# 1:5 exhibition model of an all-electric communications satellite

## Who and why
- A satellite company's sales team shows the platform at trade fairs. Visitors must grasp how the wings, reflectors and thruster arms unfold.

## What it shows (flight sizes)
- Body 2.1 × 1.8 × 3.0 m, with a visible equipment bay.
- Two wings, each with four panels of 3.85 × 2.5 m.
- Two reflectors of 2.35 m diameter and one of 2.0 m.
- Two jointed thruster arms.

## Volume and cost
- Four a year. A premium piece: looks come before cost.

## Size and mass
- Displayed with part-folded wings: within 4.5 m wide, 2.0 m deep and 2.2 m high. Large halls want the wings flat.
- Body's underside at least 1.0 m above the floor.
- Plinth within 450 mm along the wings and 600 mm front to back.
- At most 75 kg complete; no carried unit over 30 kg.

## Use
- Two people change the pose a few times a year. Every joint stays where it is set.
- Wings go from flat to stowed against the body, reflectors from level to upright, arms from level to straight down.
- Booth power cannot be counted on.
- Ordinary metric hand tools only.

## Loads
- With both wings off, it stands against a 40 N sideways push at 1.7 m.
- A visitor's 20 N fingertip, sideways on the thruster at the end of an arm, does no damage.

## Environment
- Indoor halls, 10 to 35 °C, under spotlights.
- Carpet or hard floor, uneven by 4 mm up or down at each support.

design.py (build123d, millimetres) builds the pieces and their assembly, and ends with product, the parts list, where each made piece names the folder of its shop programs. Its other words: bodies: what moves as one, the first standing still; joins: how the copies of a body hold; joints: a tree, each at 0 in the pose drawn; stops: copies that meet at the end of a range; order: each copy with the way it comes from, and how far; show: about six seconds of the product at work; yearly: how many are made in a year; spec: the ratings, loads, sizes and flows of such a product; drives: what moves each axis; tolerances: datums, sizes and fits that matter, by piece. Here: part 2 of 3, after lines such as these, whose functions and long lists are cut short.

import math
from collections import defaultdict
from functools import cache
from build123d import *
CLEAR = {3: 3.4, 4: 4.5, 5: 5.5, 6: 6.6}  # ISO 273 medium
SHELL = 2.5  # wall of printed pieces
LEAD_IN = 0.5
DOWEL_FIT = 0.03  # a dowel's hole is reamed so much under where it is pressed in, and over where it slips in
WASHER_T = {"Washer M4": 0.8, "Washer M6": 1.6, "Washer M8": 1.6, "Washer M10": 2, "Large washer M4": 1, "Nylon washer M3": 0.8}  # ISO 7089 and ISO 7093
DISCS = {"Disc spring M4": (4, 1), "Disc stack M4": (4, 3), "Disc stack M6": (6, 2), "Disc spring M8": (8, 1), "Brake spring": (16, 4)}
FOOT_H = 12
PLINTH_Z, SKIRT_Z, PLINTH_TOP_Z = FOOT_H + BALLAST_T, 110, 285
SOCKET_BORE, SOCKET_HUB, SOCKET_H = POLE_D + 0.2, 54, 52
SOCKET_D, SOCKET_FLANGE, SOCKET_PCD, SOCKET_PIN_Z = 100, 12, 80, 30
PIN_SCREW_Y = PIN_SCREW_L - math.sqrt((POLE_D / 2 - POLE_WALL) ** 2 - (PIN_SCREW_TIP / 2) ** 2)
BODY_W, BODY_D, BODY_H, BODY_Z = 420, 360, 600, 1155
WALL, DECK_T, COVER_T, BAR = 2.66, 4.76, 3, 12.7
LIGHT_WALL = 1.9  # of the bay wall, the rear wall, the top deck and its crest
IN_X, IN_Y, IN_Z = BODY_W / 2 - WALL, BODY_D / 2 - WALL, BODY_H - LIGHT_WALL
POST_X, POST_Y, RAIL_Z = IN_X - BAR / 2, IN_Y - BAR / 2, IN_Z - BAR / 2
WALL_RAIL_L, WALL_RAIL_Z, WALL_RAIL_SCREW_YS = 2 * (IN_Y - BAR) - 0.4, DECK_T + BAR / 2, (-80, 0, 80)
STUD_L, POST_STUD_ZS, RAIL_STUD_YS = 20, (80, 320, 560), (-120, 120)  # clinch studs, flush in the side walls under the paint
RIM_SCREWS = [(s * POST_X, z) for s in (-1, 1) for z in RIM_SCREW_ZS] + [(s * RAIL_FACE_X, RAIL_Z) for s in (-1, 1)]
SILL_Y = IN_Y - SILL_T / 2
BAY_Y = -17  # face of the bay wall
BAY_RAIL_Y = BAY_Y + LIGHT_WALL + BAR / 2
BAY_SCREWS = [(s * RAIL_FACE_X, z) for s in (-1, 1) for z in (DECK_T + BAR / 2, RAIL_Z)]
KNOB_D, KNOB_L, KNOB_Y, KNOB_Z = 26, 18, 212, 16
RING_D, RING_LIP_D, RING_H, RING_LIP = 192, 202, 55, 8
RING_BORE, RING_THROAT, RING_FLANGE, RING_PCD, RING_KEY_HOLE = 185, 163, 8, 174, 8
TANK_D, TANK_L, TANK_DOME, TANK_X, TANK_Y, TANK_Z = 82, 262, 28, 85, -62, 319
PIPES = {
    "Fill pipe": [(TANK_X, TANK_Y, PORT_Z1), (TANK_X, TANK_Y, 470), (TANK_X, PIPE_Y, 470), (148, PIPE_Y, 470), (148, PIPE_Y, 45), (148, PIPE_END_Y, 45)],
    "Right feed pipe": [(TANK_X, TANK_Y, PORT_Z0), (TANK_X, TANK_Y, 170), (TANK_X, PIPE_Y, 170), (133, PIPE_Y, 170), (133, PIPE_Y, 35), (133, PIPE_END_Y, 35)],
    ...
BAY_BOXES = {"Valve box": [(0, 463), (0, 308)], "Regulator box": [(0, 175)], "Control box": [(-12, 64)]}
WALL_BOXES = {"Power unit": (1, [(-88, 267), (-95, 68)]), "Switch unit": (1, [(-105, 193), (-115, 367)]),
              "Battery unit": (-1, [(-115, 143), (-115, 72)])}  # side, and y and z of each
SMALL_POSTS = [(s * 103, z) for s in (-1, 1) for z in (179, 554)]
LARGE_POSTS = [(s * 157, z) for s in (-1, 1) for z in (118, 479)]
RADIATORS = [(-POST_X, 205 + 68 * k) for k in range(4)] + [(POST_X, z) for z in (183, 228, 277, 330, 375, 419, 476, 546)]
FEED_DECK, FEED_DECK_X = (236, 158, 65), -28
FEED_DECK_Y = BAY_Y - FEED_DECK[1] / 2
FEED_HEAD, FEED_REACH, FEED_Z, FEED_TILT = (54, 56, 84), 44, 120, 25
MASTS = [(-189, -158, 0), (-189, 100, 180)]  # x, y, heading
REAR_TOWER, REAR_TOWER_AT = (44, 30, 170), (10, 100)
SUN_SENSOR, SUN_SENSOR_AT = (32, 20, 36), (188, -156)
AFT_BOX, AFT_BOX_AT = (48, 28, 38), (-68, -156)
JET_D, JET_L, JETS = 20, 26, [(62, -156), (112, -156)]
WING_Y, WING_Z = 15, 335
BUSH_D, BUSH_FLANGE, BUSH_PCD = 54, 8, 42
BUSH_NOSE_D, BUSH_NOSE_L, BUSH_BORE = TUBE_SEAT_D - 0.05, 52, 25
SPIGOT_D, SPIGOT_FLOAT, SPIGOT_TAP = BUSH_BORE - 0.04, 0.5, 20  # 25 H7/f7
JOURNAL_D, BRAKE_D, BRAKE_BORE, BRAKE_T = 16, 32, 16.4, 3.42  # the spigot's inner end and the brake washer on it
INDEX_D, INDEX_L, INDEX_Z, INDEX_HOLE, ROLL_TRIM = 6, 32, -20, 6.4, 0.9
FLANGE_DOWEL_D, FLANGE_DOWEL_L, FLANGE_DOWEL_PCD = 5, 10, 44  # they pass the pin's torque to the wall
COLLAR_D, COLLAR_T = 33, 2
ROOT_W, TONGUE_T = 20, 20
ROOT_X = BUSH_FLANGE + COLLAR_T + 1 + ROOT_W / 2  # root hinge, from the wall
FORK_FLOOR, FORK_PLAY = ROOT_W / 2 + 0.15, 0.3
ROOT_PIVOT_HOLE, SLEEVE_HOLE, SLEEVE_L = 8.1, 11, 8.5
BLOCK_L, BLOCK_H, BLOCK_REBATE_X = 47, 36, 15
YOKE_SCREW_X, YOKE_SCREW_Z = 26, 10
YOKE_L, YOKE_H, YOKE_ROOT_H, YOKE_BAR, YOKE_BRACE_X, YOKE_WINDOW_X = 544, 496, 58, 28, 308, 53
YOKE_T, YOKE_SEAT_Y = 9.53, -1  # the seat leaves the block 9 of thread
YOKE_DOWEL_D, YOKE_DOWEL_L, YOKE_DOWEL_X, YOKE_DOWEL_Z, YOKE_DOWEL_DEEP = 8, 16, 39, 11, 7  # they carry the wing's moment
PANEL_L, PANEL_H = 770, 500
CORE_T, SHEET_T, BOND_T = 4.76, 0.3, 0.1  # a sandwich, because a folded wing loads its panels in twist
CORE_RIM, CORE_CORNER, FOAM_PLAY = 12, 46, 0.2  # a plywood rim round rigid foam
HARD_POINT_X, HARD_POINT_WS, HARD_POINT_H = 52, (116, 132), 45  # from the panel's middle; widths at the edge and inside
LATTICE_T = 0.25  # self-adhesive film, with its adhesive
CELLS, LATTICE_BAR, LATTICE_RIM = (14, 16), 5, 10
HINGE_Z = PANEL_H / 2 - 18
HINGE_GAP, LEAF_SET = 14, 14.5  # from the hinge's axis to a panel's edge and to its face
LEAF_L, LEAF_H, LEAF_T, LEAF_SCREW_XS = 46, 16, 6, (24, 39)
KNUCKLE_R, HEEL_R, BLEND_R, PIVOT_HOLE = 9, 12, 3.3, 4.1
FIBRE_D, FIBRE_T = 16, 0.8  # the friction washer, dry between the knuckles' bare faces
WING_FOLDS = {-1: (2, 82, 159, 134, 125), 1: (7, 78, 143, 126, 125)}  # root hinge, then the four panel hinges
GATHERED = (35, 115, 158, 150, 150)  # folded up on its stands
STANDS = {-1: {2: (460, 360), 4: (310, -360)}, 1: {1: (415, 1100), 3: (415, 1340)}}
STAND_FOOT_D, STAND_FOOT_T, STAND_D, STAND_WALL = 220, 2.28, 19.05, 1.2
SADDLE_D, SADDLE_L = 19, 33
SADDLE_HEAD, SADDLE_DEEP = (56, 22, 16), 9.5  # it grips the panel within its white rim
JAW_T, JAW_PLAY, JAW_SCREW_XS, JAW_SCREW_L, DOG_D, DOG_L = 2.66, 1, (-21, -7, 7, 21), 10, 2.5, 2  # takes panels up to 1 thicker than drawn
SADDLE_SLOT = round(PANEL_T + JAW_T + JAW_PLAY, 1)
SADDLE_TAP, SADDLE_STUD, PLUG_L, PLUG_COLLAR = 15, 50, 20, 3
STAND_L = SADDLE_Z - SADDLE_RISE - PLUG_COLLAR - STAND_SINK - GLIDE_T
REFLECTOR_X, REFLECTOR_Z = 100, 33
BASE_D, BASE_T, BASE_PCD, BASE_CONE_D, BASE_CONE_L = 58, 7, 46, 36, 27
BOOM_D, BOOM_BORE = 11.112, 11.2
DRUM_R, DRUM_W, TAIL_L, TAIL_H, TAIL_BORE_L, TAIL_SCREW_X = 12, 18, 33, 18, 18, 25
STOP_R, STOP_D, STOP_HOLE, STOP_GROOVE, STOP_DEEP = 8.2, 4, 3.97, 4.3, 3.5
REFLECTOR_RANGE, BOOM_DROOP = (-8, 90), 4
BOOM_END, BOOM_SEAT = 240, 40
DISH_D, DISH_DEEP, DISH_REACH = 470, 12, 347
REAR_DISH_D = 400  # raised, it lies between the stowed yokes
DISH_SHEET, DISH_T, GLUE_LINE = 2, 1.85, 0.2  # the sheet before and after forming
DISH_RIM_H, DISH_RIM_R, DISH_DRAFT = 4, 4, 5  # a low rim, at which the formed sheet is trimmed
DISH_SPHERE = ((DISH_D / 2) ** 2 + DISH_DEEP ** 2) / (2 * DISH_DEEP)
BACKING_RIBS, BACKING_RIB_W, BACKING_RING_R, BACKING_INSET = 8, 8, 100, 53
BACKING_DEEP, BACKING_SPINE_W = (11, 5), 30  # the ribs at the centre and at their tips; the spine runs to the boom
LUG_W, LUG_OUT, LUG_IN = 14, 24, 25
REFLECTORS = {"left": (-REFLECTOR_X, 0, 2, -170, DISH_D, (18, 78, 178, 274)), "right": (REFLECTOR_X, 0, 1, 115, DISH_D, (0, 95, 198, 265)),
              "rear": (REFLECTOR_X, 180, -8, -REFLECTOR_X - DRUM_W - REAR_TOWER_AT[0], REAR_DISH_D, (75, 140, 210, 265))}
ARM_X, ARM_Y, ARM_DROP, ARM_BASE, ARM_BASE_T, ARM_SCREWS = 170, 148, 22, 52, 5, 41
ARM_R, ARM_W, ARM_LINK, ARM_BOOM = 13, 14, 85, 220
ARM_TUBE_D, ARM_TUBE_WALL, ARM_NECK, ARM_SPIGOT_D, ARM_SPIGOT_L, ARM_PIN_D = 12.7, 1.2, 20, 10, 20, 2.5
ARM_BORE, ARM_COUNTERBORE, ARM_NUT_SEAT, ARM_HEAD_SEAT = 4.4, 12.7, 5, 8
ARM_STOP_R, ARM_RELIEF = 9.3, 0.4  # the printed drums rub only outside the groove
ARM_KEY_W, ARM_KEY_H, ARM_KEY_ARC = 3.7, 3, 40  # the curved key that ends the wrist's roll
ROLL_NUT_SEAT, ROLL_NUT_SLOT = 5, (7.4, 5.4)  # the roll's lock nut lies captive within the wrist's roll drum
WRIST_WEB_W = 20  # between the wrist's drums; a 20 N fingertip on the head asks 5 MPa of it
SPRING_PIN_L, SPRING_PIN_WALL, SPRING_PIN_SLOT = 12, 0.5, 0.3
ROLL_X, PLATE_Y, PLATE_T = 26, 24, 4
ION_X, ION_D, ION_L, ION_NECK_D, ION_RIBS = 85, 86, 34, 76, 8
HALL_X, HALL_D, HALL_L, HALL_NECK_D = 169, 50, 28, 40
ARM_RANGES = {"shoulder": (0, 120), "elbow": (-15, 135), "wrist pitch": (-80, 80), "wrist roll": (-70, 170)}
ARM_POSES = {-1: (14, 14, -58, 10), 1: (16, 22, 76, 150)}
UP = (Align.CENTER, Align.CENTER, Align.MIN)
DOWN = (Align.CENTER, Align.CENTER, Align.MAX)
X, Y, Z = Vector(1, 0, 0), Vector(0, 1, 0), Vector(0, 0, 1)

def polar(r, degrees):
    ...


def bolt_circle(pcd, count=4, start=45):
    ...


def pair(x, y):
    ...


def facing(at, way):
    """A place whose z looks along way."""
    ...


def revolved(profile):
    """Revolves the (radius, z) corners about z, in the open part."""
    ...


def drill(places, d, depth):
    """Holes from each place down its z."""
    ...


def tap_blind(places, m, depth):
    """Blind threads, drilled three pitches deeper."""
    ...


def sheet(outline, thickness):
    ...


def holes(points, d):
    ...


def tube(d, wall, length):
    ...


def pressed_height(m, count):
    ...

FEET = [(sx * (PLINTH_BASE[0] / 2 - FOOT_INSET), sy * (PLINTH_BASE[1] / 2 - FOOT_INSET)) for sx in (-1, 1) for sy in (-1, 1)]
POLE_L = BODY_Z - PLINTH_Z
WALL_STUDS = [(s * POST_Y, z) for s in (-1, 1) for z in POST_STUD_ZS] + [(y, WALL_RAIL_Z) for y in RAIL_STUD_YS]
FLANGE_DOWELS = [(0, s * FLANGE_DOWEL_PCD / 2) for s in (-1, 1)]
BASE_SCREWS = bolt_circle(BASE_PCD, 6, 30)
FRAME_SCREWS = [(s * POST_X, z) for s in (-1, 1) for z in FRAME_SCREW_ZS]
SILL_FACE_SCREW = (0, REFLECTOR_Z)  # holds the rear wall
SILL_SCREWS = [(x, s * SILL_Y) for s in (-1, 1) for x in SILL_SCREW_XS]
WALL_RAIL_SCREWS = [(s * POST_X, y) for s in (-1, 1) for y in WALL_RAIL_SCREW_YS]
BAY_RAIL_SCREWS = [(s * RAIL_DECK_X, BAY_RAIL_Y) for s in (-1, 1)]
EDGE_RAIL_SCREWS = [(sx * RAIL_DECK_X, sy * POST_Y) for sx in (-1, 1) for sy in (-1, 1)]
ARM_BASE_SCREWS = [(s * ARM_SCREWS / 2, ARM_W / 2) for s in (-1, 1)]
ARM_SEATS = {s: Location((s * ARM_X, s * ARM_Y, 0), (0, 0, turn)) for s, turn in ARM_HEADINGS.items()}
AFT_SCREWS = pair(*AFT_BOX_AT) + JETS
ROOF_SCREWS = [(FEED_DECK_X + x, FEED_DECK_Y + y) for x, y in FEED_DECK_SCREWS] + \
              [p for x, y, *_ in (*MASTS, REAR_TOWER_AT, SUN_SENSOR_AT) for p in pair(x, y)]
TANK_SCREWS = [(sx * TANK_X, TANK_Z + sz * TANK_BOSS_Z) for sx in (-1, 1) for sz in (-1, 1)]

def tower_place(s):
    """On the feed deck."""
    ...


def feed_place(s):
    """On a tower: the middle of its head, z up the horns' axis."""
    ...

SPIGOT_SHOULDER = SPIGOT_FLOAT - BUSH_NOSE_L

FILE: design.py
SPIGOT_END = -BUSH_NOSE_L - BRAKE_T - pressed_height(*DISCS["Brake spring"])  # the screw seats on it, and so sets the springs' travel
TONGUE_ROOT, TONGUE_TIP = BUSH_FLANGE + COLLAR_T, ROOT_X + ROOT_W / 2
SPIGOT_SHANK = [(JOURNAL_D / 2 - LEAD_IN, SPIGOT_END), (JOURNAL_D / 2, SPIGOT_END + LEAD_IN), (JOURNAL_D / 2, SPIGOT_SHOULDER),
                (SPIGOT_D / 2 - LEAD_IN, SPIGOT_SHOULDER), (SPIGOT_D / 2, SPIGOT_SHOULDER + LEAD_IN), (SPIGOT_D / 2, BUSH_FLANGE), (COLLAR_D / 2, BUSH_FLANGE)]


@cache
def make_root_spigot():
    """The tongue is round where the block swings; its square corner and its flank are the stops."""
    with BuildPart() as spigot:
        revolved([(0, SPIGOT_END), *SPIGOT_SHANK, (COLLAR_D / 2, TONGUE_ROOT), (0, TONGUE_ROOT)])
        with BuildSketch(Plane.XZ) as tongue:
            with Locations((0, TONGUE_ROOT)):
                Rectangle(ROOT_W, TONGUE_TIP - TONGUE_ROOT, align=(Align.CENTER, Align.MIN))
            fillet(tongue.vertices().group_by(Axis.Y)[-1].sort_by(Axis.X)[-1], ROOT_W / 2)
            holes([(0, ROOT_X)], ROOT_PIVOT_HOLE)
        extrude(amount=TONGUE_T / 2, both=True)
        tap_blind([facing((0, 0, SPIGOT_END), -Z)], 10, SPIGOT_TAP)
        drill([facing((SPIGOT_D / 2, 0, INDEX_Z), X)], INDEX_HOLE, SPIGOT_D)
    return spigot.part


@cache
def make_brake_washer():
    """The springs' seat on the bush's inner end"""
    with BuildSketch() as outline:
        Circle(BRAKE_D / 2)
        holes([(0, 0)], BRAKE_BORE)
    return sheet(outline.sketch, BRAKE_T)


SLEEVE_R = SLEEVE_HOLE / 2 - 0.025
SLEEVE_PROFILE = [(SLEEVE_R - 0.3, 0), (SLEEVE_R, 0.3), (SLEEVE_R, SLEEVE_L)]


@cache
def make_root_sleeve():
    """Slides in one ear of the fork, so that the pivot's spring presses the tongue against the other"""
    with BuildPart() as sleeve:
        revolved([(ROOT_PIVOT_HOLE / 2, 0), *SLEEVE_PROFILE, (ROOT_PIVOT_HOLE / 2, SLEEVE_L)])
    return sleeve.part


FORK_Z0, FORK_Z1 = -TONGUE_T / 2 - FORK_PLAY, TONGUE_T / 2
YOKE_ROOT_SCREWS = [(YOKE_SCREW_X, s * YOKE_SCREW_Z) for s in (-1, 1)]
YOKE_DOWELS = [(YOKE_DOWEL_X, s * YOKE_DOWEL_Z) for s in (-1, 1)]
YOKE_DOWEL_PILOT = (YOKE_DOWEL_D - 0.2, YOKE_DOWEL_DEEP + 0.5)  # diameter and depth before reaming


@cache
def make_root_block():
    with BuildPart() as block:
        with BuildSketch():
            Circle(ROOT_W / 2)
            Rectangle(BLOCK_L, ROOT_W, align=(Align.MIN, Align.CENTER))
        extrude(amount=BLOCK_H / 2, both=True)
        with Locations((FORK_FLOOR, 0, FORK_Z0)):  # the fork
            Box(2 * ROOT_W, ROOT_W, FORK_Z1 - FORK_Z0, align=(Align.MAX, Align.CENTER, Align.MIN), mode=Mode.SUBTRACT)
        with Locations((BLOCK_REBATE_X, YOKE_SEAT_Y, 0)):  # the yoke's seat
            Box(BLOCK_L, ROOT_W, BLOCK_H, align=(Align.MIN, Align.MIN, Align.CENTER), mode=Mode.SUBTRACT)
        drill([facing((x, YOKE_SEAT_Y, z), Y) for x, z in YOKE_ROOT_SCREWS], 6, ROOT_W)
        for d, depth in (YOKE_DOWEL_PILOT, (YOKE_DOWEL_D - DOWEL_FIT, YOKE_DOWEL_DEEP)):
            drill([facing((x, YOKE_SEAT_Y, z), Y) for x, z in YOKE_DOWELS], d, depth)
        drill([(0, 0, BLOCK_H / 2)], ROOT_PIVOT_HOLE, BLOCK_H / 2)
        drill([(0, 0, 0)], SLEEVE_HOLE, BLOCK_H / 2)
    return block.part


YOKE_LEAF_SCREWS = [(YOKE_L + HINGE_GAP - x, s * HINGE_Z) for s in (-1, 1) for x in LEAF_SCREW_XS]


@cache
def make_yoke():
    x0 = BLOCK_REBATE_X + 0.2
    corners = [(x0, -YOKE_ROOT_H / 2), (YOKE_L, -YOKE_H / 2), (YOKE_L, YOKE_H / 2), (x0, YOKE_ROOT_H / 2)]
    slope = (YOKE_H - YOKE_ROOT_H) / 2 / (YOKE_L - x0)

    def inner(x):
        return YOKE_ROOT_H / 2 + slope * (x - x0) - YOKE_BAR * math.hypot(1, slope)

    with BuildSketch() as outline:
        Polygon(*corners, align=None)
        for a, b in ((YOKE_WINDOW_X, YOKE_BRACE_X - YOKE_BAR / 2), (YOKE_BRACE_X + YOKE_BAR / 2, YOKE_L - YOKE_BAR)):
            Polygon((a, -inner(a)), (b, -inner(b)), (b, inner(b)), (a, inner(a)), align=None, mode=Mode.SUBTRACT)
        with Locations(*[(YOKE_L, s * HINGE_Z) for s in (-1, 1)]):  # seats of the hinge leaves
            Rectangle(LEAF_L - HINGE_GAP + 2, YOKE_H - 2 * HINGE_Z - 6, align=(Align.MAX, Align.CENTER))
        fillet(outline.vertices(), 2)
        holes(YOKE_ROOT_SCREWS, CLEAR[6])
        holes(YOKE_DOWELS, YOKE_DOWEL_D + DOWEL_FIT)
        holes(YOKE_LEAF_SCREWS, CLEAR[3])
    return sheet(outline.sketch, YOKE_T)


# ---------------------------------------------------------------- panels, hinges and their stands
PANEL_SCREWS = [(sx * (PANEL_L / 2 + HINGE_GAP - x), sy * HINGE_Z) for sx in (-1, 1) for sy in (-1, 1) for x in LEAF_SCREW_XS]
CELL_STEP = [(size - 2 * LATTICE_RIM + LATTICE_BAR) / count for size, count in zip((PANEL_L, PANEL_H), CELLS)]


def panel_blank():
    with BuildSketch() as outline:
        RectangleRounded(PANEL_L, PANEL_H, 2)
        holes(PANEL_SCREWS, CLEAR[3])
    return outline.sketch


def edge_trapezoid(edge_w, inner_w, height):
    """Stands on the panel's lower edge, at the hard point."""
    corners = ((-edge_w / 2, 0), (edge_w / 2, 0), (inner_w / 2, height), (-inner_w / 2, height))
    with BuildSketch() as trapezoid, Locations((HARD_POINT_X, -PANEL_H / 2)):
        Polygon(*corners, align=None)
    return trapezoid.sketch


def core_window(play, propped):
    inset = CORE_RIM + play
    with BuildSketch() as window:
        Rectangle(PANEL_L - 2 * inset, PANEL_H - 2 * inset)
        chamfer(window.vertices(), CORE_CORNER)
        if propped:  # the rim runs round the hard point
            width = HARD_POINT_WS[1] + 2 * inset
            add(edge_trapezoid(width + HARD_POINT_H, width, HARD_POINT_H + inset), mode=Mode.SUBTRACT)
    return window.sketch


def panel_core(propped):
    """The rim that takes the hinge screws"""
    with BuildSketch() as outline:
        add(panel_blank())
        add(core_window(0, propped), mode=Mode.SUBTRACT)
        if propped:
            add(edge_trapezoid(*[width + 2 * FOAM_PLAY for width in HARD_POINT_WS], HARD_POINT_H + FOAM_PLAY), mode=Mode.SUBTRACT)
    return sheet(outline.sketch, CORE_T)


@cache
def make_panel_core():
    return panel_core(False)


@cache
def make_propped_core():
    return panel_core(True)


@cache
def make_panel_foam():
    return sheet(core_window(FOAM_PLAY, False), CORE_T)  # rigid PET core foam, 150 kg/m3


@cache
def make_propped_foam():
    return sheet(core_window(FOAM_PLAY, True), CORE_T)


@cache
def make_hard_point():
    """Takes the saddle's grip, and spreads the stand's moment into both skins"""
    with BuildSketch() as outline:
        add(edge_trapezoid(*HARD_POINT_WS, HARD_POINT_H))
        fillet(outline.vertices(), 2)
    return sheet(outline.sketch, CORE_T)


@cache
def make_cell_sheet():
    return sheet(panel_blank(), SHEET_T)


@cache
def make_lattice():
    """The rim and the seams between the cells: film that is cut on its liner and laid with transfer tape."""
    with BuildSketch() as windows:
        with GridLocations(*CELL_STEP, *CELLS):
            Rectangle(CELL_STEP[0] - LATTICE_BAR, CELL_STEP[1] - LATTICE_BAR)
        with GridLocations(PANEL_L, PANEL_H, 2, 2):
            Rectangle(2 * (LEAF_L - HINGE_GAP), PANEL_H - 2 * HINGE_Z + LEAF_H, mode=Mode.SUBTRACT)
    blank = panel_blank().face()
    return sheet(Face(blank.outer_wire(), [*blank.inner_wires(), *windows.wires()]), LATTICE_T)


def leaf_outline():
    """Knuckle, a square heel whose two faces stop the hinge at 0 and 180 degrees, and the leaf."""
    with BuildSketch() as outline:
        Polygon((0, 0), (0, -LEAF_SET), (LEAF_L, -LEAF_SET), (LEAF_L, LEAF_T - LEAF_SET), (LEAF_SET, LEAF_T - LEAF_SET), (LEAF_SET, 0), align=None)
        Circle(KNUCKLE_R)
        inside = [(0, -KNUCKLE_R), (KNUCKLE_R, 0), (LEAF_SET, LEAF_T - LEAF_SET)]
        fillet([v for v in outline.vertices() if any(math.dist((v.X, v.Y), p) < 0.01 for p in inside)], BLEND_R)
    return outline.sketch


@cache
def make_hinge_leaf():
    with BuildPart() as leaf:
        extrude(leaf_outline(), LEAF_H / 2, dir=Z, both=True)
        with Locations((0, 0, -FIBRE_T / 2)):
            Cylinder(HEEL_R, LEAF_H, align=UP, mode=Mode.SUBTRACT)
        Hole(PIVOT_HOLE / 2)
        drill([facing((x, -LEAF_SET, 0), -Y) for x in LEAF_SCREW_XS], CLEAR[3], LEAF_T)
    return leaf.part


@cache
def make_stand_foot():
    with BuildSketch() as outline:
        Circle(STAND_FOOT_D / 2)
        holes([(0, 0)], STAND_D + 0.2)
    return sheet(outline.sketch, STAND_FOOT_T)


@cache
def make_stand_pole():
    return tube(STAND_D, STAND_WALL, STAND_L)


PLUG_R = STAND_D / 2 - STAND_WALL - 0.06
PLUG_PROFILE = [(PLUG_R - LEAD_IN, PLUG_COLLAR - PLUG_L), (PLUG_R, PLUG_COLLAR - PLUG_L + LEAD_IN), (PLUG_R, 0), (SADDLE_D / 2, 0), (SADDLE_D / 2, PLUG_COLLAR)]


@cache
def make_stand_plug():
    with BuildPart() as plug:  # tapped M10
        revolved([(5, PLUG_COLLAR - PLUG_L), *PLUG_PROFILE, (5, PLUG_COLLAR)])
    return plug.part


JAW_Z = SADDLE_L - SADDLE_DEEP / 2
SADDLE_MOUTH = [(SADDLE_SLOT / 2, SADDLE_L - SADDLE_DEEP), (SADDLE_SLOT / 2, SADDLE_L - LEAD_IN), (SADDLE_SLOT / 2 + LEAD_IN, SADDLE_L)]


def saddle_head():
    with BuildSketch() as outline:
        RectangleRounded(*SADDLE_HEAD[:2], 3)
    return outline.sketch


@cache
def make_saddle():
    """The panel lies against the slot's flank at -y; four screws in the other flank press the jaw on it."""
    length, width, height = SADDLE_HEAD
    with BuildPart() as saddle:
        Cylinder(SADDLE_D / 2, SADDLE_L - height, align=UP)
        extrude(Pos(0, 0, SADDLE_L) * saddle_head(), height, dir=-Z)
        with BuildSketch(Plane.YZ):
            Polygon(*SADDLE_MOUTH, *[(-y, z) for y, z in SADDLE_MOUTH[::-1]], align=None)
        extrude(amount=length, both=True, mode=Mode.SUBTRACT)
        drill([facing((x, width / 2, JAW_Z), Y) for x in JAW_SCREW_XS], 4, width / 2)
        tap_blind([facing((0, 0, 0), -Z)], 10, SADDLE_TAP)
    return saddle.part


JAW_HOLES, JAW_HOLE_D = [(x, 0) for x in JAW_SCREW_XS], DOG_D + 0.1


@cache
def make_saddle_jaw():
    with BuildSketch() as outline:  # hangs on the screws' dog points
        RectangleRounded(SADDLE_HEAD[0] - 2, SADDLE_DEEP - 0.5, 1)
        holes(JAW_HOLES, JAW_HOLE_D)
    return sheet(outline.sketch, JAW_T)


# ---------------------------------------------------------------- reflectors
NOSE_R, NOSE_END = BOOM_D / 2, BASE_CONE_L + TAIL_BORE_L - 1
BASE_PROFILE = [(NOSE_R - LEAD_IN, NOSE_END), (NOSE_R, NOSE_END - LEAD_IN), (NOSE_R, BASE_CONE_L), (TAIL_H / 2 + 1, BASE_CONE_L), (BASE_CONE_D / 2, BASE_T),
                (BASE_D / 2 - 0.5, BASE_T), (BASE_D / 2, BASE_T - 0.5), (BASE_D / 2, 0)]


@cache
def make_reflector_base():
    with BuildPart() as base:
        revolved([(0, NOSE_END), *BASE_PROFILE, (0, 0)])
        drill([(x, y, BASE_T) for x, y in BASE_SCREWS], CLEAR[3], BASE_T)
    return base.part


def drum_outline():
    with BuildSketch() as outline:
        Circle(DRUM_R)
        Rectangle(TAIL_L, TAIL_H, align=(Align.MAX, Align.CENTER))
        fillet([v for v in outline.vertices() if -DRUM_R < v.X < 0], BLEND_R)
    return outline.sketch


def knuckle():
    """A drum that rubs on z = 0, with a bored tail toward -x and a set screw from below."""
    with BuildPart() as drum:
        extrude(drum_outline(), DRUM_W, dir=-Z)
        drill([facing((-TAIL_L, 0, -DRUM_W / 2), -X)], BOOM_BORE, TAIL_BORE_L)
        drill([facing((-TAIL_SCREW_X, TAIL_H / 2, -DRUM_W / 2), Y)], 3, TAIL_H / 2)
    return drum.part


STOP_PIN_L, STOP_PIN_DEEP = 10, 7
GROOVE_ARC = (BOOM_DROOP - REFLECTOR_RANGE[1], BOOM_DROOP - REFLECTOR_RANGE[0])
KNUCKLE_HOLE = 6.4


@cache
def make_fixed_knuckle():
    with BuildPart() as drum:
        add(knuckle())
        drill([(0, 0, 0)], 6, DRUM_W)
        drill([(-STOP_R, 0, 0)], STOP_HOLE, STOP_PIN_DEEP)
    return drum.part


@cache
def make_boom_knuckle():
    with BuildPart() as drum:
        add(knuckle())
        drill([(0, 0, 0)], KNUCKLE_HOLE, DRUM_W)
        with BuildSketch():
            SlotArc(CenterArc((0, 0), STOP_R, GROOVE_ARC[0], GROOVE_ARC[1] - GROOVE_ARC[0], mode=Mode.PRIVATE), STOP_GROOVE)
        extrude(amount=STOP_DEEP, dir=-Z, mode=Mode.SUBTRACT)
    return drum.part


BOOM_START = TAIL_L - TAIL_BORE_L + 1


@cache
def make_reflector_boom():
    with BuildPart() as boom:
        Cylinder(BOOM_D / 2, BOOM_END - BOOM_START, align=UP)
    return boom.part


def dish_arc(lift, r0, r1):
    """Three points of the dish's section from the radius r0 to r1, lift above its back."""
    return [(r, DISH_SPHERE - math.sqrt((DISH_SPHERE - lift) ** 2 - r * r)) for r in (r0, (r0 + r1) / 2, r1)]


def dish_layer(z0, z1, reach):
    """What lies between z0 and z1 above the dish's back, out to the radius reach."""
    with BuildPart() as layer:
        with BuildSketch(Plane.XZ):
            with BuildLine():
                arcs = [ThreePointArc(*dish_arc(z, 0, reach)) for z in (z0, z1)]
                for end in (0, 1):
                    Line(arcs[0] @ end, arcs[1] @ end)
            make_face()
        revolve(axis=Axis.Z)
    return layer.part


def dish_height(d):
    """Both sizes of dish are cut from one sphere."""
    return dish_arc(0, 0, d / 2)[-1][1] + DISH_RIM_H


def dish_fill(d, skin, above, zones=1):
    """The dish filled up to above its rim, less a skin."""
    reach, top = d / 2 - skin, dish_height(d) + above
    arcs = [dish_arc(skin, reach * k / zones, reach * (k + 1) / zones) for k in range(zones)]
    centre, corner = arcs[0][0], arcs[-1][-1]
    with BuildPart() as fill:
        with BuildSketch(Plane.XZ) as section:
            with BuildLine():
                for arc in arcs:
                    ThreePointArc(*arc)
                Polyline(corner, (reach + (top - corner[1]) * math.tan(math.radians(DISH_DRAFT)), top), (0, top), centre)
            make_face()
            fillet(section.vertices().sort_by(Axis.X)[-2], DISH_RIM_R - skin)
        revolve(axis=Axis.Z)
    return fill.part


def formed_dish(d):
    with BuildPart() as dish:
        add(dish_fill(d, 0, 0))
        add(dish_fill(d, DISH_T, 1), mode=Mode.SUBTRACT)
    return dish.part


@cache
def make_dish():
    return formed_dish(DISH_D)


@cache
def make_rear_dish():
    return formed_dish(REAR_DISH_D)


def boom_end(beside):
    """The boom's end under the dish, z pointing back along it."""
    run, drop = polar(BOOM_END, BOOM_DROOP)
    return facing((-beside, DISH_REACH - run, DISH_DEEP + DISH_T - drop), (0, *polar(1, BOOM_DROOP)))


def backing(beside, d):
    """A spine from the boom's socket to the dish's centre, with ribs and a ring that follow the dish's back; the rim sags 1."""
    seat, reach, top = boom_end(beside), d / 2 - BACKING_INSET, dish_height(d)
    middle = (seat * Pos(0, 0, BOOM_SEAT / 2 - 8)).position
    socket_r, edge = BOOM_D / 2 + 3, reach + BACKING_RIB_W
    deep, tip = BACKING_DEEP
    underside = [(r, z - deep + (deep - tip) * (r / edge) ** 2) for r, z in dish_arc(0, 0, edge)]
    with BuildPart() as frame:
        with BuildSketch(Plane.XY.offset(-2 * deep)):
            Circle(BACKING_RING_R + BACKING_RIB_W / 2)
            Circle(BACKING_RING_R - BACKING_RIB_W / 2, mode=Mode.SUBTRACT)
            with PolarLocations(reach / 2, BACKING_RIBS, math.degrees(math.atan2(middle.Y, middle.X))):
                SlotCenterToCenter(reach, BACKING_RIB_W)
        extrude(amount=4 * deep)
        with BuildSketch(Plane.XZ):
            with BuildLine():
                ThreePointArc(*underside)
                Polyline(underside[-1], (edge, top), (0, top), underside[0])
            make_face()
        revolve(axis=Axis.Z, mode=Mode.INTERSECT)
        with BuildSketch(Plane.XY.offset(-deep - 1)):
            SlotArc(Line((0, 0), (middle.X, middle.Y), mode=Mode.PRIVATE), BACKING_SPINE_W)
        extrude(amount=deep + top)
        with Locations(seat * Pos(0, 0, -3)):
            Cylinder(socket_r, BOOM_SEAT + 3, align=UP)
        with Locations((middle.X, middle.Y + 4, middle.Z)):
            Box(12, BOOM_SEAT - 6, 18, align=UP)
        add(dish_layer(-GLUE_LINE, 30, DISH_D), mode=Mode.SUBTRACT)
        drill([seat * Pos(0, 0, BOOM_SEAT)], BOOM_D + 0.2, BOOM_SEAT)
    return frame.part


@cache
def make_left_backing():
    return backing(*REFLECTORS["left"][3:5])


@cache
def make_right_backing():
    return backing(*REFLECTORS["right"][3:5])


@cache
def make_rear_backing():
    return backing(*REFLECTORS["rear"][3:5])


@cache
def make_dish_lug():
    """Lies under the rim, and butts against its edge."""
    rim = DISH_D / 2
    with BuildPart() as lug:
        with BuildSketch(Plane.XY.offset(DISH_DEEP - 6)), Locations((rim + (LUG_OUT - LUG_IN) / 2, 0)):
            SlotOverall(LUG_OUT + LUG_IN, LUG_W)
        extrude(amount=7.5)
        with Locations((rim + LUG_OUT - LUG_W / 2, 0, DISH_DEEP)):
            Cylinder(LUG_W / 2 - 1, 7, align=UP)
        add(dish_layer(-GLUE_LINE, 10, rim + GLUE_LINE), mode=Mode.SUBTRACT)
    return lug.part


# ---------------------------------------------------------------- thruster arms: x along the link, y down, z the joint's axis
def arm_outline(centres, x0, x1):
    """Drums on a bar from x0 to x1."""
    with BuildSketch() as outline:
        with Locations(*[(x, 0) for x in centres]):
            Circle(ARM_R)
        with Locations((x0, 0)):
            Rectangle(x1 - x0, ARM_TUBE_D, align=(Align.MIN, Align.CENTER))
        fillet([v for v in outline.vertices() if v.Y and x0 < v.X < x1], BLEND_R)
    return outline.sketch


def arm_base_outline():
    with BuildSketch() as outline:
        Circle(ARM_R)
        Rectangle(2 * ARM_R, ARM_DROP, align=(Align.CENTER, Align.MAX))
        with Locations((0, -ARM_DROP)):
            Rectangle(ARM_BASE, ARM_BASE_T, align=(Align.CENTER, Align.MIN))
        fillet(outline.vertices().group_by(Axis.Y)[1].filter_by_position(Axis.X, -ARM_R - 1, ARM_R + 1), BLEND_R)
    return outline.sketch


def arm_arc(place, start, end, width, depth, mode):
    """A key or a groove round the z of place, and down it."""
    with BuildSketch() as arc:
        SlotArc(CenterArc((0, 0), ARM_STOP_R, start, end - start, mode=Mode.PRIVATE), width)
    extrude(place * arc.sketch, depth, dir=-Plane(place).z_dir, mode=mode)


def arm_nut_seat(pin_x):
    """Of a drum above z = 0: bore, counterbore for the lock nut and its socket, and the stop pin's hole."""
    drill([(0, 0, ARM_W)], PIVOT_HOLE, ARM_W)
    drill([(0, 0, ARM_W)], ARM_COUNTERBORE, ARM_W - ARM_NUT_SEAT)
    drill([facing((pin_x, 0, 0), -Z)], STOP_HOLE, STOP_PIN_DEEP)


def arm_screw_drum():
    """A printed drum below z = 0."""
    with BuildPart() as drum:
        Cylinder(ARM_R, ARM_W, align=DOWN)
        chamfer(drum.edges().sort_by(Axis.Z)[0], 1.5)
        drill([Location()], 2 * ARM_STOP_R + STOP_GROOVE + 0.2, ARM_RELIEF)
    return drum.part


def arm_screw_seat(place, bore, start, end):
    """Of a drum below place: bore, counterbore, and the groove for the other drum's stop."""
    drill([place], bore, ARM_W)
    drill([place * Pos(0, 0, -ARM_HEAD_SEAT)], ARM_COUNTERBORE, ARM_W - ARM_HEAD_SEAT)
    arm_arc(place, start, end, STOP_GROOVE, STOP_DEEP, Mode.SUBTRACT)


@cache
def make_arm_base():
    with BuildPart() as base:
        extrude(arm_base_outline(), ARM_W, dir=Z)
        drill([facing((x, ARM_BASE_T - ARM_DROP, z), Y) for x, z in ARM_BASE_SCREWS], CLEAR[4], ARM_BASE_T)
        arm_nut_seat(-ARM_STOP_R)
    return base.part


LINK_GROOVES = {0: [180 - end for end in ARM_RANGES["shoulder"][::-1]], ARM_LINK: ARM_RANGES["elbow"]}  # the drum's x: the groove's bearings


def arm_link_outline():
    return arm_outline(LINK_GROOVES, 0, ARM_LINK)


@cache
def make_arm_link():
    with BuildPart() as link:
        extrude(arm_link_outline(), ARM_W, dir=-Z)
        for x, arc in LINK_GROOVES.items():
            arm_screw_seat(Pos(x, 0), PIVOT_HOLE, *arc)
    return link.part


ARM_PIN_X, ARM_PIN_HOLE = ARM_SPIGOT_L / 2, ARM_PIN_D + 0.4  # the spring pin grips in the tube


@cache
def make_arm_knuckle():
    with BuildPart() as end:
        extrude(arm_outline([0], 0, ARM_NECK), ARM_W, dir=Z)
        with Locations(facing((ARM_NECK, 0, ARM_W / 2), X)):
            Cylinder(ARM_SPIGOT_D / 2, ARM_SPIGOT_L, align=UP)
        chamfer(end.edges().filter_by(GeomType.CIRCLE).sort_by(Axis.X)[-1], LEAD_IN)
        arm_nut_seat(ARM_STOP_R)
        drill([(ARM_NECK + ARM_PIN_X, 0, ARM_W)], ARM_PIN_HOLE, ARM_W)
    return end.part


ARM_TUBE_L = ARM_BOOM - 2 * ARM_NECK


@cache
def make_arm_boom():
    with BuildPart() as boom:
        add(tube(ARM_TUBE_D, ARM_TUBE_WALL, ARM_TUBE_L))
        drill([facing((ARM_TUBE_D / 2, 0, z), X) for z in (ARM_PIN_X, ARM_TUBE_L - ARM_PIN_X)], ARM_PIN_D, ARM_TUBE_D)
    return boom.part


ROLL_PLACE = Location(Plane((0, 0, 0), Y, -X))  # a roll drum's z looks back along the head

@cache
def make_wrist():
    low, high = ARM_RANGES["wrist pitch"]
    face = Pos(ROLL_X, 0, -ARM_W / 2) * ROLL_PLACE
    with BuildPart() as wrist:
        add(arm_screw_drum())
        with Locations(face):
            Cylinder(ARM_R, ROLL_X - ARM_R - 1, align=UP)
        with Locations((0, 0, -ARM_W)):  # the web
            Box(ROLL_X - ROLL_NUT_SEAT, WRIST_WEB_W, ARM_W - ARM_RELIEF, align=(Align.MIN, Align.CENTER, Align.MIN))
        arm_arc(face, -ARM_KEY_ARC / 2, ARM_KEY_ARC / 2, ARM_KEY_W, ARM_KEY_H, Mode.ADD)
        with Locations(facing((-16, 20, -ARM_W / 2 - 3), X)):  # the dummy motor
            Cylinder(9.5, 26, align=UP)
        with Locations((0, 10, -ARM_W / 2 - 1)):
            Box(10, 10, 8)
        arm_screw_seat(Location(), ARM_BORE, 180 - high, 180 - low)
        drill([face * Rot(180, 0, 0)], ARM_BORE, ROLL_X - ARM_R + 2)
        with Locations((ROLL_X - ROLL_NUT_SEAT, 0, ROLL_NUT_SLOT[0] * 0.6 - ARM_W / 2)):
            Box(*ROLL_NUT_SLOT[::-1], 2 * ARM_R, align=(Align.MAX, Align.CENTER, Align.MAX), mode=Mode.SUBTRACT)
    return wrist.part


@cache
def make_thruster_plate():
    """Its origin is the middle of the roll drum's face."""
    ion, hall = ION_X - ROLL_X, HALL_X - ROLL_X
    (low, high), beyond = ARM_RANGES["wrist roll"], ARM_KEY_ARC / 2 - 1.5  # the groove's wider round ends add the rest
    with BuildPart() as plate:
        with BuildSketch(Plane.XZ.offset(-PLATE_Y)):
            Polygon((0, -9), (ion, -ION_D / 2 + 4), (hall, -HALL_D / 2 + 2), (hall, HALL_D / 2 - 2), (ion, ION_D / 2 - 4), (0, 9), align=None)
            with Locations((ion, 0)):
                Circle(ION_D / 2 + 3)
            with Locations((hall, 0)):
                RectangleRounded(HALL_D + 6, HALL_D + 6, 8)
            holes([(ion, 0)], ION_NECK_D + 0.3)
            holes([(hall, 0)], HALL_NECK_D + 0.3)
        extrude(amount=-PLATE_T)
        with Locations(ROLL_PLACE):
            add(arm_screw_drum())
        with BuildSketch():
            Polygon((1, 0), (ARM_W - 2, 0), (ARM_W + 6, PLATE_Y), (1, PLATE_Y), align=None)
        extrude(amount=8, both=True)
        arm_screw_seat(ROLL_PLACE, ARM_BORE, low - beyond, high + beyond)
        drill([ROLL_PLACE * Pos(0, 0, -ARM_W)], ARM_COUNTERBORE, 6)
    return plate.part


@cache
def make_ion_thruster():
    """Its shoulder lies on z = 0 and its grid looks along z."""
    r, neck = ION_D / 2, ION_NECK_D / 2
    with BuildPart() as thruster:
        revolved([(0, ION_L + 2), (r - 5, ION_L - 2), (r - 5, ION_L), (r, ION_L), (r, ION_L - 4), (r - 1.5, ION_L - 5), (r - 1.5, 0), (neck, 0), (neck, -PLATE_T - 1),
                  (14, -30), (17, -30), (17, -34), (0, -34)])
        for k in range(ION_RIBS):  # ribs along the barrel and the cone
            with BuildSketch(Plane.XZ.rotated((0, 0, 360 * (k + 0.5) / ION_RIBS))):
                Polygon((neck, 0), (r + 0.5, 0), (r + 0.5, ION_L - 2), (neck, ION_L - 2), align=None)
                Polygon((12, -31), (16, -31), (neck - 0.5, -PLATE_T - 4), (neck - 3, -PLATE_T - 2), align=None)
            extrude(amount=1.5, both=True)
        with BuildSketch(Plane.XZ):
            Polygon((0, -29), (11, -29), (neck - 2, -PLATE_T), (neck - 2, 2), (r - 3.5, 2), (r - 3.5, ION_L - 7), (r - 7, ION_L - 4), (0, ION_L), align=None)
        revolve(axis=Axis.Z, mode=Mode.SUBTRACT)
        drill([(x, y, ION_L + 3) for count in (6, 12, 18) for x, y in bolt_circle(3.3 * count, count, 0)], 5, 10)
    return thruster.part


@cache
def make_hall_thruster():
    r, neck = HALL_D / 2, HALL_NECK_D / 2
    with BuildPart() as thruster:
        revolved([(0, HALL_L), (9, HALL_L), (9, 3), (r - 7, 3), (r - 7, HALL_L), (r - 3, HALL_L), (r - 3, HALL_L - 8), (r, HALL_L - 8), (r, HALL_L - 12), (r - 2, HALL_L - 12),
                  (r - 2, 0), (neck, 0), (neck, -14), (0, -14)])
        with Locations((-10, 0, -14)):  # the cathodes
            Cylinder(7.5, 16, align=DOWN)
        with Locations((11, 0, -14)):
            Cylinder(4.5, 26, align=DOWN)
    return thruster.part


# ---------------------------------------------------------------- where each copy sits, and how it gets there
places, bodies, joins, joints, stops, order = defaultdict(list), {"frame": []}, [], [], [], []
groups = []


def spot(place):
    return [round(v, 4) for v in place.position]


def heading(place, way=Z):
    return [round(v, 6) for v in (place * Pos(way)).position - place.position]


def copy_at(piece, place, body="frame"):
    places[piece].append(place)
    name = f"{piece}-{len(places[piece])}"
    bodies.setdefault(body, []).append(name)
    return name


def step(names, way=None, travel=40, **more):
    move = {"from": list(way), "travel": travel} if way is not None else {}
    (groups[-1]["steps"] if groups else order).append({"put": names, **move, **more})


def put(piece, place, way=None, travel=40, body="frame", join=(), **more):
    """Places one copy, which comes from way; join: (kind, other copy, ...)."""
    name = copy_at(piece, place, body)
    step([name], way, travel, **more)
    joins.extend([name, other, join[0]] for other in join[1:])
    return name


def drive(piece, seats, body="frame", travel=25):
    """Screws, washers and the like, which come down the z that their seats share."""
    names = [copy_at(piece, seat, body) for seat in seats]
    step(names, heading(seats[0]), travel)
    return names


def begin(group):
    groups.append({"group": group, "steps": []})


def finish(way=None, travel=40, **more):
    group = groups.pop()
    order.append(group)
    step(["@" + group["group"]], way, travel, **more)


def hinge(name, on, moves, place, span, pose, holds_by, ends, **more):
    """A hinge about the z of place that stands at pose within span; ends: the two copies that meet at either end."""
    reach = [end - pose for end in span]
    joints.append({"name": name, "type": "hinge", "on": on, "moves": moves, "at": spot(place), "axis": heading(place), "range": reach, "holds_by": holds_by, **more})
    stops.extend({"joint": name, "at": end, "between": ends} for end in reach)


BODY = Pos(0, 0, BODY_Z)
SIDE_NAME = {-1: "left", 1: "right"}


def upright(y, turn=0):
    """Lays a flat piece upright in the body with its underside at y, thick toward the front; turn: about the pole."""
    return BODY * Rot(0, 0, turn) * Pos(0, y, 0) * Rot(90, 0, 0)


def seats(place, points, z=0.0, down=False):
    return [place * Pos(x, y, z) * Rot(180 * down, 0, 0) for x, y in points]


def build_stand():
    begin("stand")
    plate = put("Ballast plate", Pos(0, 0, FOOT_H))
    for x, y in FEET:
        step([copy_at(piece, Pos(x, y, FOOT_H)) for piece in ("Foot stud", "Foot base")], -Z)
    put("Pole socket", Pos(0, 0, PLINTH_Z), Z)
    drive("Screw M6x20", seats(Pos(0, 0, FOOT_H), bolt_circle(SOCKET_PCD), down=True), travel=35)
    put("Centre pole", Pos(0, 0, PLINTH_Z), Z, SOCKET_H + 10)
    drive("Pin screw", [facing((0, PIN_SCREW_Y, PLINTH_Z + SOCKET_PIN_Z), Y)], travel=60)
    finish()
    begin("plinth")
    top = put("Plinth top", Pos(0, 0, PLINTH_TOP_Z))
    slopes, skirts = [], []
    for k, kind in enumerate(("Front", "Side") * 2):
        turn = Rot(0, 0, 90 * k)
        slopes.append(put(f"{kind} slope", turn, heading(turn, -Y), join=("glue", top, *slopes[-1:], *slopes[:k // 3])))
    for k, kind in enumerate(("Front", "Side") * 2):
        turn = Rot(0, 0, 90 * k)
        skirts.append(put(f"{kind} skirt", turn, heading(turn, -Y), join=("glue", slopes[k], *skirts[-1:], *skirts[:k // 3])))
    finish(Z, POLE_L + 10)
    joins.extend([skirt, plate, "rests"] for skirt in skirts)


def build_deck():
    hanging = BODY * Rot(0, 180, 0)
    begin("deck")
    put("Bottom deck", BODY)
    put("Pole socket", hanging, -Z)
    drive("Screw M6x16", seats(BODY, bolt_circle(SOCKET_PCD), DECK_T))
    put("Adapter ring", hanging, -Z, RING_H + 10)
    drive("Screw M4x12", seats(BODY, bolt_circle(RING_PCD), DECK_T))
    put("Rail", BODY * Pos(0, BAY_RAIL_Y, DECK_T + BAR / 2), Z)
    drive("Screw M3x12", seats(BODY, BAY_RAIL_SCREWS, down=True))
    put("Aft box", seats(BODY, [AFT_BOX_AT], down=True)[0], -Z)
    for place in seats(BODY, JETS, down=True):
        put("Jet", place, -Z)
    drive("Long tapping screw", seats(BODY, AFT_SCREWS, DECK_T))
    finish(Z, RING_H + 10)
    drive("Pin screw", [BODY * facing((0, PIN_SCREW_Y, -SOCKET_PIN_Z), Y)], travel=130)


def build_bay():
    face = upright(BAY_Y)
    for s, pipes in ((-1, ["Left feed pipe"]), (1, ["Right feed pipe", "Fill pipe"])):
        begin(f"{SIDE_NAME[s]} tank")
        tank = put("Tank", BODY * Pos(s * TANK_X, TANK_Y, TANK_Z))
        for pipe in pipes:
            put(pipe, BODY, Z if PIPES[pipe][0][2] > TANK_Z else -Z, 10, join=("glue", tank))
        if s < 0:
            wall = put("Bay wall", upright(BAY_Y + LIGHT_WALL), Y)
            finish(Z, 20)
            drive("Screw M3x8", seats(face, [p for p in BAY_SCREWS if p[1] < TANK_Z]))
        else:
            finish(-Y)
    drive("Tapping screw", seats(face, TANK_SCREWS, -LIGHT_WALL, down=True))
    for pipe in ("Long line", "Short line"):
        put(pipe, BODY, -Y, join=("glue", wall))
    for box, points in BAY_BOXES.items():
        for place in seats(face, points):
            put(box, place, -Y, join=("glue", wall))
    put("Rail", BODY * Pos(0, BAY_RAIL_Y, RAIL_Z), Y)
    drive("Screw M3x8", seats(face, [p for p in BAY_SCREWS if p[1] > TANK_Z]))
    for s in (-1, 1):
        put("Sill bar", BODY * Pos(0, s * SILL_Y, DECK_T), Z)
        drive("Screw M4x12", seats(BODY, [p for p in SILL_SCREWS if p[1] * s > 0], down=True))


def on_side(s, x, y, z):
    """A place at x from the middle toward the side s, z looking outward and y up."""
    return BODY * Location(Plane((s * x, y, z), s * Y, s * X))


def wing_root(s):
    """At the wall: x outward, y to the rear. The left root is the right one turned over."""
    return BODY * Pos(s * BODY_W / 2, WING_Y, WING_Z) * Rot(0, 90 - 90 * s, 0)


def build_side(s):
    side, out, back = SIDE_NAME[s], s * X, Rot(0, 180, 0)
    begin(f"{side} wall")
    wall = put(f"{side.title()} wall", BODY * Location(Plane((s * (BODY_W - WALL) / 2 - WALL / 2, 0, 0), Y, X)))
    studs = [copy_at("Clinch stud", on_side(s, BODY_W / 2, y, z) * back) for y, z in WALL_STUDS]
    step(studs, out, STUD_L + 5)
    joins.extend([stud, wall, "press"] for stud in studs)
    for y in (-POST_Y, POST_Y):
        put("Corner post", BODY * Pos(s * POST_X, y, DECK_T), -out)
    put("Wall rail", BODY * Pos(s * POST_X, 0, WALL_RAIL_Z), -out)
    drive("Flange nut M3", [on_side(s, IN_X - BAR, y, z) * back for y, z in WALL_STUDS])
    for box, (box_side, points) in WALL_BOXES.items():
        for y, z in points * (box_side == s):
            put(box, on_side(s, IN_X, y, z) * back, -out, 60, join=("glue", wall))
    if s < 0:
        put("Ear knob", on_side(s, BODY_W / 2, KNOB_Y, KNOB_Z), out, join=("glue", wall))
    finish(out, 80)
    drive("Screw M4x12", seats(BODY, [p for p in WALL_RAIL_SCREWS if p[0] * s > 0], down=True))

    flange, shaft = on_side(s, BODY_W / 2, WING_Y, WING_Z), wing_root(s) * Location(Plane((0, 0, 0), Y, X))
    body = f"{side} spigot"
    begin(f"{side} root")
    bush = put("Root bush", flange)
    spigot = put("Root spigot", shaft, out, 80, body)
    pin = put("Index pin", flange * facing((-INDEX_L / 2, 0, INDEX_Z), X), Y, INDEX_L + 10, join=("press", bush))  # the cross tube shuts it in
    joins.extend([dowel, bush, "press"] for dowel in drive("Flange dowel", seats(flange, FLANGE_DOWELS, BUSH_FLANGE - LEAD_IN - FLANGE_DOWEL_L)))
    # The springs draw collar and washer against the bush's dry ends: that keeps the trim against 70 N m, and the index pin bears what is more
    bush_end, spigot_end = (shaft * Pos(0, 0, z) * back for z in (-BUSH_NOSE_L, SPIGOT_END))
    drive("Brake washer", [bush_end])
    drive("Brake spring", [bush_end * Pos(0, 0, BRAKE_T)])
    drive("Washer M10", [spigot_end], body)
    drive("Cap screw M10x20", [spigot_end * Pos(0, 0, WASHER_T["Washer M10"])], body, 45)  # class 12.9, seated at 70 N m; the springs drag it with 20
    finish(out, 100)
    if s > 0:
        put("Cross tube", BODY * facing((-IN_X, WING_Y, WING_Z), X), -X, 90)
    drive("Screw M4x20", seats(flange, bolt_circle(BUSH_PCD), BUSH_FLANGE))
    hinge(f"{side} wing roll", "frame", body, flange, (-ROLL_TRIM, ROLL_TRIM), 0, [bush, spigot], [pin, spigot], after=folded(s, *GATHERED) | stands_off(s))
    return spigot


def build_roof():
    roof = BODY * Pos(0, 0, BODY_H)
    deck = roof * Pos(FEED_DECK_X, FEED_DECK_Y)
    begin("roof")
    put("Feed deck", deck)
    for s in (-1, 1):
        foot = deck * tower_place(s)
        tower = put(f"{SIDE_NAME[s].title()} tower", foot, Z)
        horns = foot * feed_place(s) * Pos(0, -6, -FEED_HEAD[2] / 2)
        put("Horn cluster", horns, join=("glue", tower), path=[heading(horns, -4 * Z), heading(horns, -80 * Y)])
        drive("Tapping screw", seats(foot, pair(0, 0), -SHELL, down=True))
    top = put("Top deck", roof * Pos(0, 0, -LIGHT_WALL), -Z)
    put("Crest", upright(BAY_Y + LIGHT_WALL) * Pos(0, BODY_H), Z, 80, join=("glue", top))
    for s in (-1, 1):
        put("Rail", BODY * Pos(0, s * POST_Y, RAIL_Z), -Z)
        drive("Screw M3x8", seats(roof, [p for p in EDGE_RAIL_SCREWS if p[1] * s > 0]))
    for x, y, turn in MASTS:
        put("Tracker mast", roof * Location((x, y, 0), (0, 0, turn)), -X, 80)
    put("Rear tower", roof * Pos(*REAR_TOWER_AT), Z)
    put("Sun sensor", roof * Pos(*SUN_SENSOR_AT), Z)
    drive("Tapping screw", seats(roof, ROOF_SCREWS, -LIGHT_WALL, down=True))
    finish(Z, 100)
    drive("Screw M3x8", seats(roof, BAY_RAIL_SCREWS))


def build_faces():
    put("Front frame", upright(-IN_Y), -Y, 60)
    inside, outside = upright(-BODY_D / 2), upright(-BODY_D / 2 - COVER_T)
    drive("Sunk screw M3x10", seats(inside, FRAME_SCREWS))
    begin("cover")
    cover = put("Cover", inside)
    for piece, points in (("Small hold-down", SMALL_POSTS), ("Large hold-down", LARGE_POSTS)):
        drive(piece, seats(outside, points))
        drive("Screw M3x8", seats(inside, points, down=True))
    joins.extend([radiator, cover, "glue"] for radiator in drive("Radiator", seats(outside, RADIATORS)))
    finish(-Y, 60)
    drive("Nylon washer M3", seats(outside, RIM_SCREWS))
    drive("Screw M3x12", seats(outside, RIM_SCREWS, WASHER_T["Nylon washer M3"]))  # 0.12 N m, dry, so that no fluid crazes the acrylic: they hold only the cover
    put("Rear wall", upright(-IN_Y, 180), Y, 60)
    drive("Screw M3x8", seats(upright(-IN_Y, 180), [*RIM_SCREWS, SILL_FACE_SCREW], LIGHT_WALL))


def spring_screw(washer, discs, screw, bases, body, travel=45):
    """A washer, disc springs, and the screw that presses them."""
    thickness = WASHER_T[washer]
    drive(washer, bases, body)
    drive(discs, [base * Pos(0, 0, thickness) for base in bases], body)
    drive(screw, [base * Pos(0, 0, thickness + pressed_height(*DISCS[discs])) for base in bases], body, travel)


def build_reflector(name):
    x, turn, pitch, beside, d, lugs = REFLECTORS[name]
    body = f"{name} reflector"
    base = upright(-IN_Y - WALL * (turn == 0), turn) * Pos(x, REFLECTOR_Z)  # on the front frame, or on the rear sill
    nose = put("Reflector base", base, heading(base))
    drive("Screw M3x16", seats(base, BASE_SCREWS, BASE_T))
    axis = base * Location(Plane((DRUM_W / 2, 0, BASE_CONE_L + TAIL_L), Z, X))  # x forward, y down
    tail_screw = Location(Plane((-TAIL_SCREW_X, BOOM_D / 2 + 4, -DRUM_W / 2), z_dir=Y))
    fixed = put("Fixed knuckle", axis, heading(base), join=("glue", nose))
    drive("Set screw", [axis * tail_screw])
    pin = put("Stop pin", axis * Pos(-STOP_R, 0, -STOP_PIN_DEEP), heading(axis), join=("press", fixed))
    boom = axis * Rot(0, 0, BOOM_DROOP - pitch)
    dish = axis * Rot(0, 0, -pitch) * Location(Plane((DISH_REACH, DISH_DEEP + DISH_T, DRUM_W / 2 + beside), Z, -Y))
    begin(body)
    bowl = put("Dish" if d == DISH_D else "Rear dish", dish, body=body)
    frame = put(f"{name.title()} backing", dish, heading(dish, -Z), body=body, join=("glue", bowl))
    inward = math.degrees(math.asin(DISH_D / 2 / DISH_SPHERE) - math.asin(d / 2 / DISH_SPHERE))  # along the sphere, to this dish's rim
    to_rim = Location((0, 0, DISH_SPHERE), (0, inward, 0)) * Pos(0, 0, -DISH_SPHERE)
    for bearing in lugs:
        put("Dish lug", dish * Rot(0, 0, bearing) * to_rim, heading(dish, -Z), body=body, join=("glue", bowl))
    rod = put("Reflector boom", boom * facing((BOOM_START, 0, DRUM_W / 2), X), heading(boom, -X), 120, body, join=("glue", frame))
    moving = put("Boom knuckle", boom * Rot(0, 180, 0), heading(boom, -X), body=body, join=("glue", rod))
    drive("Set screw", [boom * Rot(0, 180, 0) * tail_screw], body)
    finish(path=[heading(axis, 4 * Z), heading(axis, -60 * Y)])
    spring_screw("Washer M6", "Disc stack M6", "Patch screw M6x35", [axis * Pos(0, 0, DRUM_W)], "frame")  # holds 4.8 N m; the level dish asks 2
    hinge(f"{name} reflector", "frame", body, axis * Rot(180, 0, 0), REFLECTOR_RANGE, pitch, [fixed, moving], [pin, moving])


def arm_pivot(place, body, discs, nut=True):
    """Sprung screw and lock nut of one arm joint. One disc holds 0.7 N m and the stack 1.7; the outstretched arm asks 0.8 of its shoulder."""
    spring_screw("Large washer M4", discs, "Screw M4x22", [place * Pos(0, 0, -ARM_HEAD_SEAT) * Rot(180, 0, 0)], body)
    if nut:
        drive("Large washer M4", [place * Pos(0, 0, ARM_NUT_SEAT)], body)
        drive("Lock nut M4", [place * Pos(0, 0, ARM_NUT_SEAT + WASHER_T["Large washer M4"])], body)


def arm_stop(place, x, body, drum):
    """The dowel that ends a joint's range; at the shoulder it bears 55 N on the thruster head."""
    return put("Stop pin", place * Pos(x, 0, STOP_PIN_DEEP - STOP_PIN_L), heading(place, -Z), body=body, join=("press", drum))


def build_arm(s):
    side, pose = SIDE_NAME[s], dict(zip(ARM_RANGES, ARM_POSES[s]))
    link_body, boom_body, wrist_body, head_body = (f"{side} {part}" for part in ("arm link", "arm boom", "wrist", "thruster head"))
    shoulder = BODY * ARM_SEATS[s] * Location((0, 0, -ARM_DROP), (-90, 0, 0))
    link = shoulder * Rot(0, 0, pose["shoulder"])
    boom = link * Location((ARM_LINK, 0, 0), (0, 0, pose["elbow"]))
    boom_tip = boom * Location((ARM_BOOM, 0, 0), (0, 0, 180))
    wrist = boom * Location((ARM_BOOM, 0, 0), (0, 0, pose["wrist pitch"]))
    roll = wrist * Pos(ROLL_X, 0, -ARM_W / 2)
    head = roll * Rot(pose["wrist roll"], 0, 0)
    near, far = heading(shoulder, -Z), heading(shoulder)

    begin(f"{side} arm base")
    base = put("Arm base", shoulder)
    pins = [arm_stop(shoulder, -ARM_STOP_R, "frame", base)]
    finish(-Z)
    drive("Screw M4x10", seats(BODY * ARM_SEATS[s], ARM_BASE_SCREWS, -ARM_BASE_T, down=True), travel=40)
    upper = put("Arm link", link, near, body=link_body)
    arm_pivot(shoulder, "frame", "Disc stack M4")
    begin(boom_body)
    pipe = put("Arm boom", boom * Location(Plane((ARM_NECK, 0, ARM_W / 2), Z, X)), body=boom_body)
    ends = []
    for place in (boom, boom_tip):
        ends.append(put("Arm knuckle", place, heading(place, -X), body=boom_body, join=("glue", pipe)))
        pins.append(arm_stop(place, ARM_STOP_R, boom_body, ends[-1]))
        put("Spring pin", place * Pos(ARM_NECK + ARM_PIN_X, 0, (ARM_W + SPRING_PIN_L) / 2), far, body=boom_body, join=("press", pipe))
    finish(far)
    arm_pivot(boom, boom_body, "Disc stack M4")
    block = put("Wrist", wrist, near, body=wrist_body)
    arm_pivot(boom_tip, boom_body, "Disc spring M4")
    put("Lock nut M4", roll * ROLL_PLACE * Location((0, 0, ROLL_NUT_SEAT), (0, 0, 90)), near, body=wrist_body)
    plate = put("Thruster plate", head, heading(roll, X), body=head_body)
    arm_pivot(roll * ROLL_PLACE, wrist_body, "Disc spring M4", nut=False)
    for piece, x in (("Ion thruster", ION_X), ("Hall thruster", HALL_X)):
        put(piece, head * Location(Plane((x - ROLL_X, PLATE_Y + PLATE_T, 0), X, Y)), heading(head, Y), 50, head_body, join=("glue", plate))
    for joint, on, moves, place, drums, stop in (("shoulder", "frame", link_body, shoulder, [base, upper], [pins[0], upper]),
                                                 ("elbow", link_body, boom_body, boom, [upper, ends[0]], [upper, pins[1]]),
                                                 ("wrist pitch", boom_body, wrist_body, wrist, [ends[1], block], [pins[2], block]),
                                                 ("wrist roll", wrist_body, head_body, roll * Rot(0, 90, 0), [block, plate], [block, plate])):
        hinge(f"{side} {joint}", on, moves, place, ARM_RANGES[joint], pose[joint], drums, stop)


def fit_leaves(axis, way, fold, thickness, body, screw="Screw M3x20"):
    """Two leaves on a plate that lies toward way (+1 or -1) of the hinge's x, and folds toward fold of its y."""
    turn = {(1, 1): Rot(0, 0, 0), (1, -1): Rot(180, 0, 0), (-1, 1): Rot(0, 180, 0), (-1, -1): Rot(0, 0, 180)}[way, fold]
    spots = [axis * Pos(0, 0, z) * turn for z in (-HINGE_Z, HINGE_Z)]
    leaves = [copy_at("Hinge leaf", place, body) for place in spots]
    step(leaves, heading(axis, fold * Y))
    drive(screw, [place * facing((x, LEAF_T - LEAF_SET, 0), Y) for place in spots for x in LEAF_SCREW_XS], body)
    drive("Flange nut M3", [place * facing((x, -LEAF_SET - thickness, 0), -Y) for place in spots for x in LEAF_SCREW_XS], body)
    return leaves


def folded(s, *angles):
    """One wing's root hinge and panel hinges at these angles."""
    names = ["root hinge"] + [f"fold {k}" for k in range(1, 5)]
    return {f"{SIDE_NAME[s]} {joint}": to - now for joint, to, now in zip(names, angles, WING_FOLDS[s])}


def reflectors(pitch):
    return {f"{name} reflector": pitch - sizes[2] for name, sizes in REFLECTORS.items()}


def stowed(s):
    """The first panel is longer than the yoke: it shuts last, with the stands off, the dishes raised, the arm hanging, the yoke along the wall and the outer panels stacked."""
    side = SIDE_NAME[s]
    wing = {joint: turn for joint, turn in folded(s, 90, 180, 180, 180, 180).items() if joint != f"{side} fold 1"}
    return stands_off(s) | reflectors(REFLECTOR_RANGE[1]) | {f"{side} shoulder": 90 - ARM_POSES[s][0]} | wing


def stands_off(s):
    return {f"{SIDE_NAME[s]} panel {k} stand": abs(away) for k, (_, away) in STANDS[s].items()}
